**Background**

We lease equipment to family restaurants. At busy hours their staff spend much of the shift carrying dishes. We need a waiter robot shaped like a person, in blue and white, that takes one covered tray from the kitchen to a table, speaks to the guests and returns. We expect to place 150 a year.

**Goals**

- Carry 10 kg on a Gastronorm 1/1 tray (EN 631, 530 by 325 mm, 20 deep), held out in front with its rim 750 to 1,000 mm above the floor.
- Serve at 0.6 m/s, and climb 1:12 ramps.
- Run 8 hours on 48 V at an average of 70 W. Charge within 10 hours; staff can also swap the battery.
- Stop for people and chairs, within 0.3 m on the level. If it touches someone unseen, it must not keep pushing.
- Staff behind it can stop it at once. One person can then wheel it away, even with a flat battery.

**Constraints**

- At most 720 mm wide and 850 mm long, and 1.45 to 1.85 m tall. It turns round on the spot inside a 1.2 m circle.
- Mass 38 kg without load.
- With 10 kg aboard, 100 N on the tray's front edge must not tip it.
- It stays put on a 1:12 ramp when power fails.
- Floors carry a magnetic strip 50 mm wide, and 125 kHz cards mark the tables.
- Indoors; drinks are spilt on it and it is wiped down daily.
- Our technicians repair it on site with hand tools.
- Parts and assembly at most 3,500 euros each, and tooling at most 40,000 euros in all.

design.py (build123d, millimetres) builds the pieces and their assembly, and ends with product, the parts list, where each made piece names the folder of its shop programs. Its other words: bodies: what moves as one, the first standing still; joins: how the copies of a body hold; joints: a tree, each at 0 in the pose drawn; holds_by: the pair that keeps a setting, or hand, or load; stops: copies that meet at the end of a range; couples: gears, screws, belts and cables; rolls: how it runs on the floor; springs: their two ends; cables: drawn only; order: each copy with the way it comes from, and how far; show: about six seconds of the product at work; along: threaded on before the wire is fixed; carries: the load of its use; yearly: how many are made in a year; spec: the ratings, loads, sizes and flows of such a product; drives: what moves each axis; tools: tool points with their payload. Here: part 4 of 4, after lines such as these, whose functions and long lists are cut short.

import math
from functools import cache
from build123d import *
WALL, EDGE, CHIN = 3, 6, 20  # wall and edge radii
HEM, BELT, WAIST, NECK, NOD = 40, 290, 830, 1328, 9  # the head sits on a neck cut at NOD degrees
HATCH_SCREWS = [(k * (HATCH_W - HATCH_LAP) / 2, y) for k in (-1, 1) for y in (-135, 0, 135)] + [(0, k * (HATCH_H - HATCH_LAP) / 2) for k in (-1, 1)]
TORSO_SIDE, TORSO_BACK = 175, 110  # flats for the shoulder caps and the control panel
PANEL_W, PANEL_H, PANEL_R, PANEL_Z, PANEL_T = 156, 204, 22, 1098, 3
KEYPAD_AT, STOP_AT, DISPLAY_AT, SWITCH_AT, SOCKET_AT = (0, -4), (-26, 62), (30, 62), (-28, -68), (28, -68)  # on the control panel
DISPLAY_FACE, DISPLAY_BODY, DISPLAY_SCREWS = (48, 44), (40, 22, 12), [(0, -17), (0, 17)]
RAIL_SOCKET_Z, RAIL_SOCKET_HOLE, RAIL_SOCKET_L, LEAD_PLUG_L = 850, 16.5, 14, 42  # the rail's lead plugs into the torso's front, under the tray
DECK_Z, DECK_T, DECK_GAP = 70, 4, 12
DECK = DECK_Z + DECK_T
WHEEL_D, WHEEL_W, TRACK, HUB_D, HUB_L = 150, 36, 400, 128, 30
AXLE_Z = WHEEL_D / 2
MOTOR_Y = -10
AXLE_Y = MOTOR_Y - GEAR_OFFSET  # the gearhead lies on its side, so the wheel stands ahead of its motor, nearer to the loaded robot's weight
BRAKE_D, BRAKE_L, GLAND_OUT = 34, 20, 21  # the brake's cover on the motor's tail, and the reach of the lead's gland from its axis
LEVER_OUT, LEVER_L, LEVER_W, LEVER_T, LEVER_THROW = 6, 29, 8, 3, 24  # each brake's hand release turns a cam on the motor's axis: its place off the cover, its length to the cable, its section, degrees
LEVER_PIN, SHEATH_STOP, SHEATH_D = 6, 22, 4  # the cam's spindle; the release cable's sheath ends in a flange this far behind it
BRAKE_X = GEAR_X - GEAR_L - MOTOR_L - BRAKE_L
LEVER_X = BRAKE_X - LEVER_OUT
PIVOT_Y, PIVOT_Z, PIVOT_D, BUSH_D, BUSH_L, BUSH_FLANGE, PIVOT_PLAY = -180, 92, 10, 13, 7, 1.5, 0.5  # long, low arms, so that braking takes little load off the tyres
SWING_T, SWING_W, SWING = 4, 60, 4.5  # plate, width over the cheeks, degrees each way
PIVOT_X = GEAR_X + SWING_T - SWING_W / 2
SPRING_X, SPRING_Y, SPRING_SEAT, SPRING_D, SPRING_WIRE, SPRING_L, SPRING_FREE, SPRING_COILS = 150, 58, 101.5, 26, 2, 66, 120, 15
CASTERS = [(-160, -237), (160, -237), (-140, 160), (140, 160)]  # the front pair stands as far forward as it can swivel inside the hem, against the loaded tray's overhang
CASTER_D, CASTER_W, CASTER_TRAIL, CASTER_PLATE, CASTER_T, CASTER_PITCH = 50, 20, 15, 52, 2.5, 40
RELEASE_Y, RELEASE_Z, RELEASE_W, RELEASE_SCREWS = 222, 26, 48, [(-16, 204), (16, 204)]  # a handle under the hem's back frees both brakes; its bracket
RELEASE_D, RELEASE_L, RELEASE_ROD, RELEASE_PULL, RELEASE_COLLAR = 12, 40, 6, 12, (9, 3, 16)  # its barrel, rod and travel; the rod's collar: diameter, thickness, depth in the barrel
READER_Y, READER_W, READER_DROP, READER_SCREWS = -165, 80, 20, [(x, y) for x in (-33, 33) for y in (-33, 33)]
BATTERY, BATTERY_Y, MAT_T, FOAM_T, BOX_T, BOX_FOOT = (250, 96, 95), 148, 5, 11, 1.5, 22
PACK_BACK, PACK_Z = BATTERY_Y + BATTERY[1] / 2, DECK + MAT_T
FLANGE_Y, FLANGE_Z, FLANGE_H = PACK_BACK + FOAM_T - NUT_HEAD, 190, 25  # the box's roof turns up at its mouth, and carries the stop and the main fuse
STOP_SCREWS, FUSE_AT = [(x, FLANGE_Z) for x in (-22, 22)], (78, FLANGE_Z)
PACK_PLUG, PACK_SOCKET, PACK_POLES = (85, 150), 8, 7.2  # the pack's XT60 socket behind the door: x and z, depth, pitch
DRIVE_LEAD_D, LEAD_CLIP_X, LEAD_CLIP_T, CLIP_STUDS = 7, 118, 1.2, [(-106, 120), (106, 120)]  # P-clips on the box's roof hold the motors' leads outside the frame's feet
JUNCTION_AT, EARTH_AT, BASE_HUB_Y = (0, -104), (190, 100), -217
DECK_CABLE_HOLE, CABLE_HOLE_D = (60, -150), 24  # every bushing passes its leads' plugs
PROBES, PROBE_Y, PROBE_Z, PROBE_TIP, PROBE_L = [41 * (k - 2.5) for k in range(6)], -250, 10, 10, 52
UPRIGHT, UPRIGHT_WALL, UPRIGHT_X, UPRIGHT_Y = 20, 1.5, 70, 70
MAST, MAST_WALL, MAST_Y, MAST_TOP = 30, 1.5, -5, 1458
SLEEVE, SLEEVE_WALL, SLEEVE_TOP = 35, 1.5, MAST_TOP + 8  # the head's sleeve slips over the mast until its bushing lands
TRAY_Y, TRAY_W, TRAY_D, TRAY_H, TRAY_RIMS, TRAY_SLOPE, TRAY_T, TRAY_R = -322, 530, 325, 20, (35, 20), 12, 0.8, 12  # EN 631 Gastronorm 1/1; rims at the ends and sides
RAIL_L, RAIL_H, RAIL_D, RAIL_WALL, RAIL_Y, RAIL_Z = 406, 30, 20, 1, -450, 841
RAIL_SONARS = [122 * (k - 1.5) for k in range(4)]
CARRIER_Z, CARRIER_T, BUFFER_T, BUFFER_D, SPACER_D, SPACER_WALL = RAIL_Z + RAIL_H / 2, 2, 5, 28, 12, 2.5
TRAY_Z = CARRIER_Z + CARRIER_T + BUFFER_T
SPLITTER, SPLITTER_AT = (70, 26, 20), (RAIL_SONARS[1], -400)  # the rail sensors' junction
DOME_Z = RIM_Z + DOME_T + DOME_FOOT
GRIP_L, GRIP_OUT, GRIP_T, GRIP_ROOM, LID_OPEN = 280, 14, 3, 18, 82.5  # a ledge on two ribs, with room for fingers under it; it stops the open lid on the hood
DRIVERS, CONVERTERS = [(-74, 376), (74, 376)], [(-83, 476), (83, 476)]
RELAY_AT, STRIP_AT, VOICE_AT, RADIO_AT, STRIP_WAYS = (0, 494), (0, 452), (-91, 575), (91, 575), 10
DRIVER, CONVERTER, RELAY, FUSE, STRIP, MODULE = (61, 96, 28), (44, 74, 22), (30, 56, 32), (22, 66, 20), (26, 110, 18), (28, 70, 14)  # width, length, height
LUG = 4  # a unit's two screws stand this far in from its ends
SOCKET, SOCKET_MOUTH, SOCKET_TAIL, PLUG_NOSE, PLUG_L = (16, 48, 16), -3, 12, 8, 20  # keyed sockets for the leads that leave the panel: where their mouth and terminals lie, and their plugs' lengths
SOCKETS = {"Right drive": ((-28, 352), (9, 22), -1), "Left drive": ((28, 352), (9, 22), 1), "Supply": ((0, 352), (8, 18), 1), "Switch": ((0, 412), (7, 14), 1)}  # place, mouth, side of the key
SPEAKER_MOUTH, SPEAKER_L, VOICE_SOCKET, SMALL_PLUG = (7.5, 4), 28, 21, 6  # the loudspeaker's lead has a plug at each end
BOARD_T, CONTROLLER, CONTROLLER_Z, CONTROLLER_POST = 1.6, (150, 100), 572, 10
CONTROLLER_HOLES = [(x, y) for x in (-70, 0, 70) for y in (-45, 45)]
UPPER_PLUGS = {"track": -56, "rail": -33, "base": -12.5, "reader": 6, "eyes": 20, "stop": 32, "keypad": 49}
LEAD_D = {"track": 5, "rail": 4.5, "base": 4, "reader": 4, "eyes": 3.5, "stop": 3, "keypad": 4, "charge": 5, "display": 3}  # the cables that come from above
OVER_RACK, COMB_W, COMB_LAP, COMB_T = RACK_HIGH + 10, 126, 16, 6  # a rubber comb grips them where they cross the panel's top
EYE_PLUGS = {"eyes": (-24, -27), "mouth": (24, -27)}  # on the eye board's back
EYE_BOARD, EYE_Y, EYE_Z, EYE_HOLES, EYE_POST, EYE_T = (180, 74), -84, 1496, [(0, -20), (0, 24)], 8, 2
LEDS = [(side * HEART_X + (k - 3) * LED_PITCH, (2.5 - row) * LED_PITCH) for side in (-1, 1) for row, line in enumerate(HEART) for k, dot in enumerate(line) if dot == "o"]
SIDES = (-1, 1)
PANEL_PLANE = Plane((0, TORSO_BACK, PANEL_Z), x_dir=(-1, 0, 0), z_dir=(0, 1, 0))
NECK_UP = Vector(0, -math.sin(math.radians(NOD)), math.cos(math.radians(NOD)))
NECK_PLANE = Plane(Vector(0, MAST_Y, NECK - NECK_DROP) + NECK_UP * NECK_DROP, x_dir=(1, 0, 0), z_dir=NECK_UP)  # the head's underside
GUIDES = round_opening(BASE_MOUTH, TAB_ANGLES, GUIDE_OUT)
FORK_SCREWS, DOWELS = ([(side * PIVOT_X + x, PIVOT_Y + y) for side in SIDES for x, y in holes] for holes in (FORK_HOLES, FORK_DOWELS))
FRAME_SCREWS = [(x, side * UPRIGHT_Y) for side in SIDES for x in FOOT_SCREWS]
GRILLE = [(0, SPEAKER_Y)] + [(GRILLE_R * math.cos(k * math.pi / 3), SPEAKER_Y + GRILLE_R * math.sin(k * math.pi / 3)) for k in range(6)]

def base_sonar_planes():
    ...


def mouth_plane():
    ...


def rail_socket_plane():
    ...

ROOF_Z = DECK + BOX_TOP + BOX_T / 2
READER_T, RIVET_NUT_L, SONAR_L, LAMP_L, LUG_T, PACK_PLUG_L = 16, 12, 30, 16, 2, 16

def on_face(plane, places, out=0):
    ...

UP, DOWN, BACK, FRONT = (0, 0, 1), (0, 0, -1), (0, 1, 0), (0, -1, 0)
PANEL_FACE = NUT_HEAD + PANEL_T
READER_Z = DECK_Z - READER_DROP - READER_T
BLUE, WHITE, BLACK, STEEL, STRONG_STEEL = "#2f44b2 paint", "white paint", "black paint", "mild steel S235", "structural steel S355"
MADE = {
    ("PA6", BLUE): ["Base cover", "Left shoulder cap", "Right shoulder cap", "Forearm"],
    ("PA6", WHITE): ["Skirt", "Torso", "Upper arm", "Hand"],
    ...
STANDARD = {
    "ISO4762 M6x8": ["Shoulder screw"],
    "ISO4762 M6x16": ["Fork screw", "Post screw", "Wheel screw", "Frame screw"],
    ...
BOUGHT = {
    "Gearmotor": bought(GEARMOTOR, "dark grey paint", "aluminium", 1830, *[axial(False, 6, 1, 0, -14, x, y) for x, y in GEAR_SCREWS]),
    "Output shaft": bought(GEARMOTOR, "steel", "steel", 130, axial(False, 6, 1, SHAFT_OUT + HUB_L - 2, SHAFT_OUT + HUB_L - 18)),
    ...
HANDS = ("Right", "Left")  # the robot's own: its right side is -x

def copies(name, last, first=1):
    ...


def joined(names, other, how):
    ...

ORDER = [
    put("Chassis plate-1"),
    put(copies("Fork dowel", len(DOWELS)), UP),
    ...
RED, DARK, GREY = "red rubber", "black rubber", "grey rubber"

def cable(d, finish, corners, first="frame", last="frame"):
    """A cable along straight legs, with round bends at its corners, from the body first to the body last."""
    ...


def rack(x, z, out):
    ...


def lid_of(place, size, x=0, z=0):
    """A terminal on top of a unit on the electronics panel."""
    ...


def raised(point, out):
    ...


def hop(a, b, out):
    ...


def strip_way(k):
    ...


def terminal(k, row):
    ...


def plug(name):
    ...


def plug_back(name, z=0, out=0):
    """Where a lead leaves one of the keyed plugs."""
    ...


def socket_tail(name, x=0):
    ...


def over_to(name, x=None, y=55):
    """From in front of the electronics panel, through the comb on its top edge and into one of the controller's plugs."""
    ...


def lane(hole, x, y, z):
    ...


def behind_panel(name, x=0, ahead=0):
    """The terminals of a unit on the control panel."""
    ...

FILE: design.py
def power_cables():
    back, over_box, edge = PACK_BACK + PACK_PLUG_L + 18, FLANGE_Z + 36, DRIVERS[1][0] - DRIVER[0] / 2
    switch_z, top, lug = PANEL_Z + SWITCH_AT[1], OVER_RACK + 16, (EARTH_AT[0] - 10, EARTH_AT[1])
    pole = lambda k: [(PACK_PLUG[0] + k * PACK_POLES / 2, y, PACK_PLUG[1]) for y in (PACK_BACK - PACK_SOCKET, back)]
    fuse = lambda k, off=0: (FUSE_AT[0] + 16 * k, FLANGE_Y + FUSE[2] / 2, FUSE_AT[1] + k * (FUSE[0] / 2 + off))
    up_to = lambda k: [(*plug_back("Supply", 0, 20 + 6 * k)[:2], over_box), plug_back("Supply", 6 * k, 20 + 6 * k), plug_back("Supply", 6 * k)]
    over_panel = lambda x: [rack(x, CONTROLLER_Z - 60, 70), rack(x, CONTROLLER_Z + 40, 44), rack(x, top, 44)]
    to_switch = lambda k: [plug_back("Switch", -3 * k), plug_back("Switch", -3 * k, 34), *over_panel(26 + 4 * k), lane(1, k, 1, top), lane(1, k, 1, switch_z), behind_panel("Main switch", 4 * k, 22), behind_panel("Main switch", 4 * k)]
    into_driver = lambda start, side, z, out: [start, raised(start, out), rack(side * 30, z, out), rack(side * 30, z, 14), rack(side * edge, z, 14)]
    beside = (FUSE_AT[0] + FUSE[1] / 2 + 8, FLANGE_Y + 8)
    return [
        cable(3, RED, [*pole(-1), fuse(-1, 14), fuse(-1)]),
        cable(3, RED, [fuse(1), (*fuse(1)[:2], over_box), *up_to(1)]),
        cable(3, DARK, [*pole(1), (beside[0] - 10, back, PACK_PLUG[1] + 8), (*beside, PACK_PLUG[1] + 35), (*beside, over_box - 8), (50, BATTERY_Y, over_box - 8), *up_to(0)]),
        cable(3, DARK, [(*lug, DECK), (*lug, over_box), *up_to(-1)]),  # bonds the frame to 0 V, from a bare spot under its own screw
        *[cable(3, colour, hop(socket_tail("Supply", x), terminal(way, -1), out)) for colour, x, way, out in ((DARK, -5, 3, 32), (DARK, 0, 4, 44), (RED, 5, 10, 32))],
        *[cable(3, RED, hop(socket_tail("Switch", x), terminal(way, -1), out)) for x, way, out in ((-3, 8, 40), (3, 9, 30))],
        *[cable(3, RED, to_switch(k)) for k in SIDES],
        *[cable(3, RED, hop(terminal(way, 1), lid_of(RELAY_AT, RELAY, x, -10), 44)) for way, x in ((6, 0), (7, 8))],
        *[cable(3, RED, into_driver(lid_of(RELAY_AT, RELAY, 16 * side, 0), side, 404, 52)) for side in SIDES],
        *[cable(3, DARK, into_driver(terminal(way, -1), side, 412, out)) for side, way, out in ((-1, 1, 36), (1, 2, 62))],
        *[cable(3.5, GREY, hop(terminal(way, 1), lid_of(place, CONVERTER, 0, -8), 36)) for way, place in zip((5, 8), CONVERTERS)],
        cable(3.5, GREY, hop(lid_of(CONVERTERS[0], CONVERTER, 0, 18), plug("supply"), 40)),
        cable(3, GREY, hop(lid_of(CONVERTERS[1], CONVERTER, 12, 18), lid_of(RADIO_AT, MODULE, 6, -16), 34)),
        cable(3, GREY, [lid_of(CONVERTERS[1], CONVERTER, 0, 18), raised(lid_of(CONVERTERS[1], CONVERTER, 0, 18), 58), rack(VOICE_AT[0], CONTROLLER_Z - 55, 58), raised(lid_of(VOICE_AT, MODULE, 0, -16), 34), lid_of(VOICE_AT, MODULE, 0, -16)]),
        cable(5, GREY, hop(terminal(10, 1), plug("pack"), 51)),
        cable(LEAD_D["charge"], GREY, [behind_panel("Charge socket"), behind_panel("Charge socket", 0, 30), lane(0, -1, 1, switch_z), *over_to("charge", *lane(0, -1, 1, 0)[:2])]),
    ]


def drive_cables():
    gland, ends, inner, edge = BRAKE_X + BRAKE_L / 2, DRIVER[1] / 2 - 2 * LUG, DRIVERS[1][0] - 23, DRIVERS[1][0] - DRIVER[0] / 2
    rise, clip_z, stop = MOTOR_Y + GLAND_OUT + 23, ROOF_Z + LEAD_CLIP_T + DRIVE_LEAD_D / 2, behind_panel("Stop button", 0, -8)
    tip, lever_z, nose = MOTOR_Y + LEVER_W / 2, AXLE_Z - LEVER_L, RELEASE_Y - RELEASE_L

    def motor_lead(side, name):
        turn = plug_back(name, 0, 38)
        slack = [(side * gland, MOTOR_Y + GLAND_OUT, AXLE_Z), (side * gland, rise, AXLE_Z), (side * gland, rise, clip_z - 50), (side * LEAD_CLIP_X, rise, clip_z)]
        return [*slack, (side * LEAD_CLIP_X, turn[1], clip_z), (*turn[:2], BELT), turn, plug_back(name)]

    def to_driver(side, name):
        x, z = SOCKETS[name][0]
        return [rack(x, z + SOCKET[1] / 2 - 2 * LUG, 10), rack(x, z + 40, 10), rack(side * edge, z + 40, 10)]

    def release(side):
        return [(side * LEVER_X, tip, lever_z), (side * LEVER_X, UPRIGHT_Y, lever_z), (side * 2.5, nose - 35, RELEASE_Z), (side * 2.5, nose, RELEASE_Z)]

    return [
        *[cable(DRIVE_LEAD_D, DARK, motor_lead(side, f"{hand} drive"), f"{hand.lower()} swing arm") for side, hand in zip(SIDES, HANDS)],
        *[cable(4.5, DARK, to_driver(side, f"{hand} drive")) for side, hand in zip(SIDES, HANDS)],
        *[cable(3.5, DARK, hop(lid_of(RELAY_AT, RELAY, 16 * side, -10), socket_tail(f"{hand} drive"), 57)) for side, hand in zip(SIDES, HANDS)],
        *[cable(SHEATH_D, DARK, release(side), f"{hand.lower()} brake lever", "release handle") for side, hand in zip(SIDES, HANDS)],
        *[cable(3.5, GREY, [rack(side * inner, z + ends, 24), rack(side * inner, 490, 24), raised(plug(f"{hand.lower()} drive"), 30), plug(f"{hand.lower()} drive")]) for side, hand, (_, z) in zip(SIDES, HANDS, DRIVERS)],
        cable(3, GREY, hop(lid_of(RELAY_AT, RELAY, 0, 10), plug("relay"), 45)),
        cable(LEAD_D["stop"], DARK, [(*stop[:2], stop[2] - 11), (*stop[:2], PANEL_Z + 25), lane(1, -1, -1, PANEL_Z + 5), *over_to("stop", *lane(1, -1, -1, 0)[:2])]),
    ]


def sensor_cables():
    (jx, jy), (sx, sy), hub_z = JUNCTION_AT, SPLITTER_AT, BELT - WALL - SPLITTER[2]
    junction = lambda k, row, z=DECK + STRIP[2] - 3: (jx + strip_way(k), jy + row * STRIP[0] / 4, z)
    climb = lambda x, y, z, name: [(x, y, z), (UPPER_PLUGS[name], 55, 310), *over_to(name)]
    rear, socket = RAIL_Y - RAIL_D / 2 + SONAR_L, lambda out: rail_socket_plane().offset(out).origin
    rail = lambda k, y: [(RAIL_SONARS[k], rear, RAIL_Z), (RAIL_SONARS[k], y, RAIL_Z), (sx + math.copysign(SPLITTER[0] / 2, k - 1), y, RAIL_Z)]
    reader = (READER_W / 2, DECK_CABLE_HOLE[1], READER_Z + READER_T / 2)
    return [
        *[cable(3, DARK, [(x, PROBE_Y, PROBE_Z + PROBE_TIP + PROBE_L), (x, PROBE_Y, DECK + 38), junction(k, -1, DECK + 38), junction(k, -1)]) for k, x in enumerate(PROBES, 3)],
        cable(LEAD_D["track"], GREY, [junction(3, 1), *climb(*junction(3, 1)[:2], 220, "track")]),
        *[cable(3, DARK, [plane.offset(-SONAR_L).origin, plane.offset(-SONAR_L - 30).origin, (23 * k, BASE_HUB_Y, hub_z - 50), (23 * k, BASE_HUB_Y, hub_z)]) for k, plane in enumerate(base_sonar_planes(), -1)],
        cable(LEAD_D["base"], GREY, [(UPPER_PLUGS["base"], BASE_HUB_Y + SPLITTER[1] / 2, hub_z + 8), (UPPER_PLUGS["base"], 55, hub_z + 8), *over_to("base")]),
        cable(LEAD_D["reader"], GREY, [reader, (*DECK_CABLE_HOLE, reader[2]), *climb(*DECK_CABLE_HOLE, 220, "reader")]),
        *[cable(3, DARK, rail(k, y)) for k, y in ((0, sy), (2, sy - 6), (3, sy + 6))],
        cable(3, DARK, [(sx, rear, RAIL_Z), (sx, sy - SPLITTER[1] / 2, RAIL_Z)]),
        cable(LEAD_D["rail"], GREY, [(sx, sy + SPLITTER[1] / 2, CARRIER_Z - 10), (sx, sy + 70, CARRIER_Z - 10), (0, TRAY_Y + 70, CARRIER_Z - 10), socket(LEAD_PLUG_L + 40), socket(LEAD_PLUG_L + 12)]),
        cable(LEAD_D["rail"], GREY, [socket(-RAIL_SOCKET_L), socket(-RAIL_SOCKET_L - 24), (-38, -76, RAIL_SOCKET_Z + 10), lane(0, 1, -1, RAIL_SOCKET_Z + 10), *over_to("rail", *lane(0, 1, -1, 0)[:2])]),
    ]


def head_and_panel_cables():
    eye = lambda name, back=0: (EYE_PLUGS[name][0], EYE_Y + back, EYE_Z + EYE_PLUGS[name][1])
    up_mast = lambda x: [(x, MAST_Y, OVER_RACK + 60), (x, MAST_Y, SLEEVE_TOP + 40)]
    speaker, lamp, keypad = on_face(NECK_PLANE, GRILLE, WALL + SPEAKER_L + SMALL_PLUG)[0].position, mouth_plane(), (20, TORSO_BACK + PANEL_FACE - 12, PANEL_Z - 25)
    voice, display = rack(VOICE_AT[0], VOICE_AT[1] + VOICE_SOCKET, MODULE[2] + SMALL_PLUG), on_face(PANEL_PLANE, [DISPLAY_AT], PANEL_FACE - DISPLAY_BODY[2])[0].position
    return [
        cable(LEAD_D["eyes"], GREY, [*over_to("eyes", y=30)[::-1], *up_mast(-4), (*eye("eyes", 35)[:2], SLEEVE_TOP + 40), eye("eyes", 35), eye("eyes")]),
        cable(2.5, DARK, [eye("mouth"), eye("mouth", 25), (*eye("mouth", 25)[:2], EYE_Z - 80), lamp.offset(-50).origin, lamp.offset(-LAMP_L).origin]),
        cable(3, DARK, [voice, raised(voice, 34), rack(voice[0], OVER_RACK + 30, 34), (voice[0], MAST_Y - 20, OVER_RACK + 30), (4, MAST_Y - 20, OVER_RACK + 30), *up_mast(4), (40, MAST_Y, SLEEVE_TOP + 40), (40, MAST_Y, EYE_Z - 100), speaker + NECK_UP * 25, speaker]),
        cable(LEAD_D["keypad"], GREY, [keypad, (keypad[0], keypad[1] - 20, keypad[2]), (62, 60, keypad[2]), lane(1, 1, -1, keypad[2] - 20), *over_to("keypad", *lane(1, 1, -1, 0)[:2])]),
        cable(LEAD_D["display"], GREY, [display, (display.X, 80, display.Z), (display.X, 80, PANEL_Z - 10), lane(1, 0, 0, PANEL_Z - 15), *over_to("display", *lane(1, 0, 0, 0)[:2])]),
        *[cable(3, GREY, hop(lid_of(place, MODULE, 0, 4), plug(name), 28)) for place, name in ((VOICE_AT, "voice"), (RADIO_AT, "radio"))],
    ]


product = {
    "name": "Restaurant waiter robot",
    "yearly": 150,
    "pieces": {
        **{name: {"folder": name.lower().replace(" ", "_"), "material": material, "finish": finish} for (material, finish), names in MADE.items() for name in names},
        **{name: {"bought": size} for size, names in STANDARD.items() for name in names},
        **BOUGHT,
        "Head": {"folder": "head", "material": "PA6", "finish": WHITE, "inside": BLACK},
    },
    "bodies": {
        "frame": ["Chassis plate-1"],
        **{f"{hand.lower()} swing arm": [f"{hand} swing arm-1", f"Gearmotor-{k}", *copies("Bush", 2 * k, 2 * k - 1), *copies("Motor screw", 4 * k, 4 * k - 3)] for k, hand in enumerate(HANDS, 1)},
        **{f"{hand.lower()} wheel": [f"{name}-{k}" for name in ("Output shaft", "Key", "Hub", "Tyre", "Wheel washer", "Wheel lock washer", "Wheel screw")] for k, hand in enumerate(HANDS, 1)},
        **{f"caster {part} {k}": [f"Caster {part}-{k}"] for part in ("fork", "wheel") for k in range(1, 5)},
        **{f"{hand.lower()} brake lever": [f"Brake lever-{k}"] for k, hand in enumerate(HANDS, 1)},
        "release handle": ["Release handle-1"],
        "lid": ["Lid-1"],
    },
    "joins": [
        # MIG fillet welds in the frame and arms, projection welds on the nuts, TIG stitches on the stainless carrier
        *joined(copies("Upright", 4), "Waist plate-1", "weld"),
        *joined(copies("Upright", 2), "Foot bar-1", "weld"),
        *joined(copies("Upright", 4, 3), "Foot bar-2", "weld"),
        *[[f"Foot nut-{n}", f"Foot bar-{(n + 2) // 3}", "weld"] for n in range(1, len(FRAME_SCREWS) + 1)],
        *joined(["Waist plate-1", *copies("Gusset", 2), "Shoulder pad-1"], "Mast-1", "weld"),
        ["Neck sleeve-1", "Neck plate-1", "weld"],
        *joined(copies("Gusset", 2), "Waist plate-1", "weld"),
        *[[f"Palm bar-{k}", f"{hand} arm tube-1", "weld"] for k, hand in enumerate(HANDS, 1)],  # four fillets, 40 long: the rated load gives them 7 MPa, the tube beside them 21 and the bar 38
        *joined(copies("Clamp plate", 2) + copies("Clamp nut plate", 2), "Shoulder bar-1", "weld"),
        *[[f"{hand} arm tube-1", "Shoulder bar-1", "clamp"] for hand in HANDS],  # the screw also passes through the tube
        *joined(["Rail-1", *copies("Carrier rib", 2), "Catch bracket-1"], "Carrier-1", "weld"),
        *joined(copies("Bush", 2), "Right swing arm-1", "press"),
        *joined(copies("Bush", 4, 3), "Left swing arm-1", "press"),
        *[[f"Tyre-{k}", f"Hub-{k}", "overmould"] for k in (1, 2)],
        *joined([*copies("Stop pad", 2), "Battery mat-1"], "Chassis plate-1", "glue"),
        *[[f"Bump pad-{k}", f"Spring post-{k}", "glue"] for k in (1, 2)],
        *joined(copies("Fork dowel", len(DOWELS)), "Chassis plate-1", "press"),
        ["Battery cushion-1", "Battery stop-1", "glue"],
        *joined(copies("Battery pad", 2), "Battery box-1", "glue"),
        ["Cable comb-1", "Electronics panel-1", "glue"],
        # Plugs hold by their sprung contacts and latches, which aren't drawn
        ["Battery plug-1", "Battery-1", "press"],
        *[[f"{name} plug-1", f"{name} socket-1", "press"] for name in SOCKETS],
        ["Speaker plug-1", "Voice module-1", "press"],
        ["Speaker plug-2", "Speaker-1", "press"],
        *[[f"Rack rivet nut-{n}", f"Upright-{3 + (n > 2)}", "crimp"] for n in range(1, 5)],
        *joined(copies("Mast rivet nut", 2), "Mast-1", "crimp"),
        *joined(copies("Neck rivet nut", 4), "Head-1", "crimp"),
        *joined(copies("Stop rivet nut", 2), "Battery box-1", "crimp"),
        *joined(copies("Door rivet nut", 4), "Base cover-1", "crimp"),
        *joined(copies("Skirt rivet nut", 6) + copies("Hatch rivet nut", len(HATCH_SCREWS)), "Skirt-1", "crimp"),
        *joined(copies("Waist rivet nut", 4) + copies("Panel rivet nut", 4), "Torso-1", "crimp"),
        # Bushings, grommets and tube plugs hold by their own barbs and ribs, which aren't drawn
        ["Mast bushing-1", "Neck sleeve-1", "press"],
        *joined(copies("Cover grommet", len(GUIDES)), "Base cover-1", "press"),
        *joined(copies("Rail plug", 2), "Rail-1", "press"),
        *joined([*copies("Loom bushing", 2), "Cable bushing-2"], "Waist plate-1", "press"),
        ["Cable bushing-1", "Chassis plate-1", "press"],
        # Self-clinching standoffs and studs
        *joined(copies("Clip stud", 2), "Battery box-1", "press"),
        *joined(copies("Controller standoff", len(CONTROLLER_HOLES)), "Electronics panel-1", "press"),
        *joined(copies("Eye standoff", 2), "Eye bracket-1", "press"),
        *joined(copies("Eye LED", len(LEDS)), "Eye board-1", "solder"),
        # Polyurethane adhesive on the primed shells, self-adhesive gaskets, tape under the caps and splitters, silicone adhesive under the edge buffers
        *joined(["Apron-1", "Waist gasket-1"], "Skirt-1", "glue"),
        ["Hatch gasket-1", "Hatch-1", "glue"],
        ["Panel gasket-1", "Control panel-1", "glue"],
        *[[f"Cap tape-{k}", name, "glue"] for k, hand in enumerate(HANDS, 1) for name in ("Torso-1", f"{hand} shoulder cap-1")],
        *joined(["Sensor hub-1", "Belt gasket-1"], "Base cover-1", "glue"),
        *joined(["Speaker-1", *copies("Ear", 2)], "Head-1", "glue"),
        ["Visor-1", "Visor bead-1", "glue"],
        ["Visor bead-1", "Head-1", "snap"],
        *[[f"Heart-{k + 1}", f"Eye LED-{k * len(LEDS) // 2 + n}", "glue"] for k in (0, 1) for n in (1, 4, len(LEDS) // 2)],
        *[[f"Upper arm-{k}", f"{hand} arm tube-1", "glue"] for k, hand in enumerate(HANDS, 1)],
        *[[f"{name}-{k}", f"Forearm-{k}", "glue"] for k in (1, 2) for name in ("Upper arm", "Elbow cap", "Hand")],
        *[[f"Hand-{k}", f"Palm bar-{k}", "glue"] for k in (1, 2)],
        ["Sensor hub-2", "Carrier-1", "glue"],
        *[[f"Track sensor tip-{k}", f"Track sensor-{k}", "glue"] for k in range(1, len(PROBES) + 1)],  # each sensor is sold in one piece, its tip potted in
        *joined(copies("Buffer", 8, 5), "Carrier-1", "glue"),
        *joined(copies("Buffer", 4), "Carrier-1", "rests"),  # each lies round a stud's head
        *[["Tray-1", name, "rests"] for name in copies("Buffer", 8)],
        ["Hood-1", "Tray-1", "rests"],
        ["Scarf-1", "Torso-1", "rests"],  # it is knotted round the neck and lies on the shoulders
    ],
    "joints": [
        *[{"name": f"{hand.lower()} swing", "type": "hinge", "on": "frame", "moves": f"{hand.lower()} swing arm", "at": [side * PIVOT_X, PIVOT_Y, PIVOT_Z], "axis": [1, 0, 0], "range": [-SWING, SWING]} for side, hand in zip(SIDES, HANDS)],
        *[{"name": f"{hand.lower()} wheel", "type": "hinge", "on": f"{hand.lower()} swing arm", "moves": f"{hand.lower()} wheel", "at": [side * TRACK / 2, AXLE_Y, AXLE_Z], "axis": [1, 0, 0]} for side, hand in zip(SIDES, HANDS)],
        {"name": "brake release", "type": "slide", "on": "frame", "moves": "release handle", "at": [0, RELEASE_Y, RELEASE_Z], "axis": list(BACK), "range": [0, RELEASE_PULL], "holds_by": ["Release handle-1", "Release barrel-1"]},
        *[{"name": f"{hand.lower()} brake lever", "type": "hinge", "on": f"{hand.lower()} swing arm", "moves": f"{hand.lower()} brake lever", "at": [side * LEVER_X, MOTOR_Y, AXLE_Z], "axis": [1, 0, 0], "range": [0, LEVER_THROW]} for side, hand in zip(SIDES, HANDS)],
        *[{"name": f"caster swivel {k}", "type": "hinge", "on": "frame", "moves": f"caster fork {k}", "at": [x, y, DECK_Z - 7], "axis": [0, 0, 1]} for k, (x, y) in enumerate(CASTERS, 1)],
        *[{"name": f"caster wheel {k}", "type": "hinge", "on": f"caster fork {k}", "moves": f"caster wheel {k}", "at": [x, y + CASTER_TRAIL, CASTER_D / 2], "axis": [1, 0, 0]} for k, (x, y) in enumerate(CASTERS, 1)],
        {"name": "lid", "type": "hinge", "on": "frame", "moves": "lid", "at": [0, TRAY_Y, DOME_Z], "axis": [-1, 0, 0], "range": [0, LID_OPEN]},
    ],
    "stops": [
        *[{"joint": f"{hand.lower()} swing", "at": end, "between": [f"{hand} swing arm-1", f"{stop}-{k}"]} for k, hand in enumerate(HANDS, 1) for end, stop in ((-SWING, "Stop pad"), (SWING, "Bump pad"))],
        *[{"joint": "brake release", "at": end, "between": ["Release handle-1", "Release barrel-1"]} for end in (0, RELEASE_PULL)],
        *[{"joint": "lid", "at": end, "between": ["Lid-1", "Hood-1"]} for end in (0, LID_OPEN)],
    ],
    "couples": [{"follows": f"{hand.lower()} brake lever", "drive": "brake release", "ratio": LEVER_THROW / RELEASE_PULL, "cable": True} for hand in HANDS],
    "springs": [{"copy": f"Spring-{k}", "from": ["frame", [side * SPRING_X, SPRING_Y, SPRING_SEAT + SPRING_L]], "to": [f"{hand.lower()} swing arm", [side * SPRING_X, SPRING_Y, SPRING_SEAT]]} for k, (side, hand) in enumerate(zip(SIDES, HANDS), 1)],
    # 60 W at 3000 rpm is 0.19 N m; through 30:1 at 80% that is 4.5 N m at 100 rpm, or 0.79 m/s on a 150 wheel
    # With 10 kg on the tray, rolling, a 2 degree slope and 0.3 m/s2 ask 2.1 N m of each. Spring and own weight press it down with 97 N; at the foot of a 1:12 ramp it drops 8.4 of its 12, and keeps 81 N
    # Without power each brake gives 1.8 N m, or 24 N at its tyre. That leaves 83 N on the tyre, so friction 0.29 is enough to hold on that ramp (44 N) and to stop the loaded robot in 0.20 m from its serving speed of 0.6 m/s
    # Loaded, 87 N stay on the rear casters. They lift at 1.5 m/s2: the brakes give 0.9, with rolling 1.1 to 1.3, and the controller 0.9 on the level. It takes ramps down at 0.3 m/s. A front caster that is stopped dead turns 7.5 J into pitch, against 9.1 J to tip
    "drives": [{"joint": f"{hand.lower()} wheel", "by": [f"Gearmotor-{k}", f"Output shaft-{k}"], "rated": 4.5, "peak": 8, "speed": 600, "brake": True} for k, hand in enumerate(HANDS, 1)],
    "rolls": {"along": list(FRONT), "wheels": [*[[f"{hand.lower()} wheel", f"Tyre-{k}"] for k, hand in enumerate(HANDS, 1)], *[[f"caster wheel {k}", f"Caster wheel-{k}"] for k in range(1, 5)]]},
    "tools": [{"on": "Tray-1", "at": [0, TRAY_Y, TRAY_Z], "payload_kg": 10}],
    "carries": [{"on": ["Tray-1"], "newtons": 100}],
    # 48 V (54.6 charged), 1.5 mm2 cores, 6 A at peak: pack, XT60 plug, 10 A fuse on the battery box, terminal strip (ways 9 and 10), main switch, ways 5 to 8; ways 1 to 4 are 0 V, and take the frame's bond
    #   the drive relay's first contact feeds both drivers (2.6 A each at peak); each driver to its motor by three phases and five Hall cores
    #   its second contact feeds both brakes (60 mA each) by cores of their own, so that a coasting motor can't hold them off
    #   each motor's lead has 12 cores (phases, Halls, brake, and the lever's microswitch to its driver's enable input); it is clipped to the battery box with a slack loop, and ends in a keyed plug, as do the pack's and the main switch's leads
    #   the controller's pack plug lies on way 10: a divider reads the pack's voltage, the display shows it, and a low pack sends the robot home
    #   the charge socket, 2 A, reaches that plug through a diode and a 3 A fuse on the controller, so its contacts are dead; the charger's plug bridges its third contact to 0 V, which holds the drive relay off
    # 12 V, 3 A converter, 0.7 A drawn: controller, and through its plugs the relay's coil, 6 track sensors (deck strip), card reader, eye board and mouth light,
    #   3 base and 4 rail obstacle sensors (a splitter each; the controller triggers the two rows in turn and times each echo; the rail's lead plugs into the torso)
    # 5 V, 3 A converter, 0.7 A drawn: voice module with the loudspeaker, radio module. 3.3 V on the controller: its chip, the keypad and the display
    # The stop button's closed contact lies in the relay coil's lead, so it cuts both drivers and lets both brakes fall in
    # The controller does the same at a collision: when the motors' currents show 15 N more push than rolling and the accelerometer's reading ask (35 N on the level; the tyres grip with 71 N at friction 0.3), at a jolt or a tilt, and at a stall
    # The handle under the hem's back frees both brakes without power and disables both drivers; the robot is then wheeled by its waist with 15 to 25 N
    # A cable of several cores is drawn as one, to the first of its terminals or the foot of its plug
    "cables": [*power_cables(), *drive_cables(), *sensor_cables(), *head_and_panel_cables()],
    # In service the pack comes out by the door, each unit or the whole electronics panel by the hatch, and the eyes by the visor; with three plugs pulled, the sensor leads off the controller and six screws out, the body lifts off
    "order": ORDER,
    "show": [{"light": True, "seconds": 0.5}, {"move": {"roll": 600}, "seconds": 2}, {"move": {"lid": LID_OPEN}, "seconds": 1.2}, {"move": {"lid": 0}, "seconds": 1}, {"move": {"roll": 0}, "seconds": 2}],
    "spec": {"size": [647, 763, 1646], "grams": 38000, "volts": 48, "watts": 70, "run_hours": 8},
}
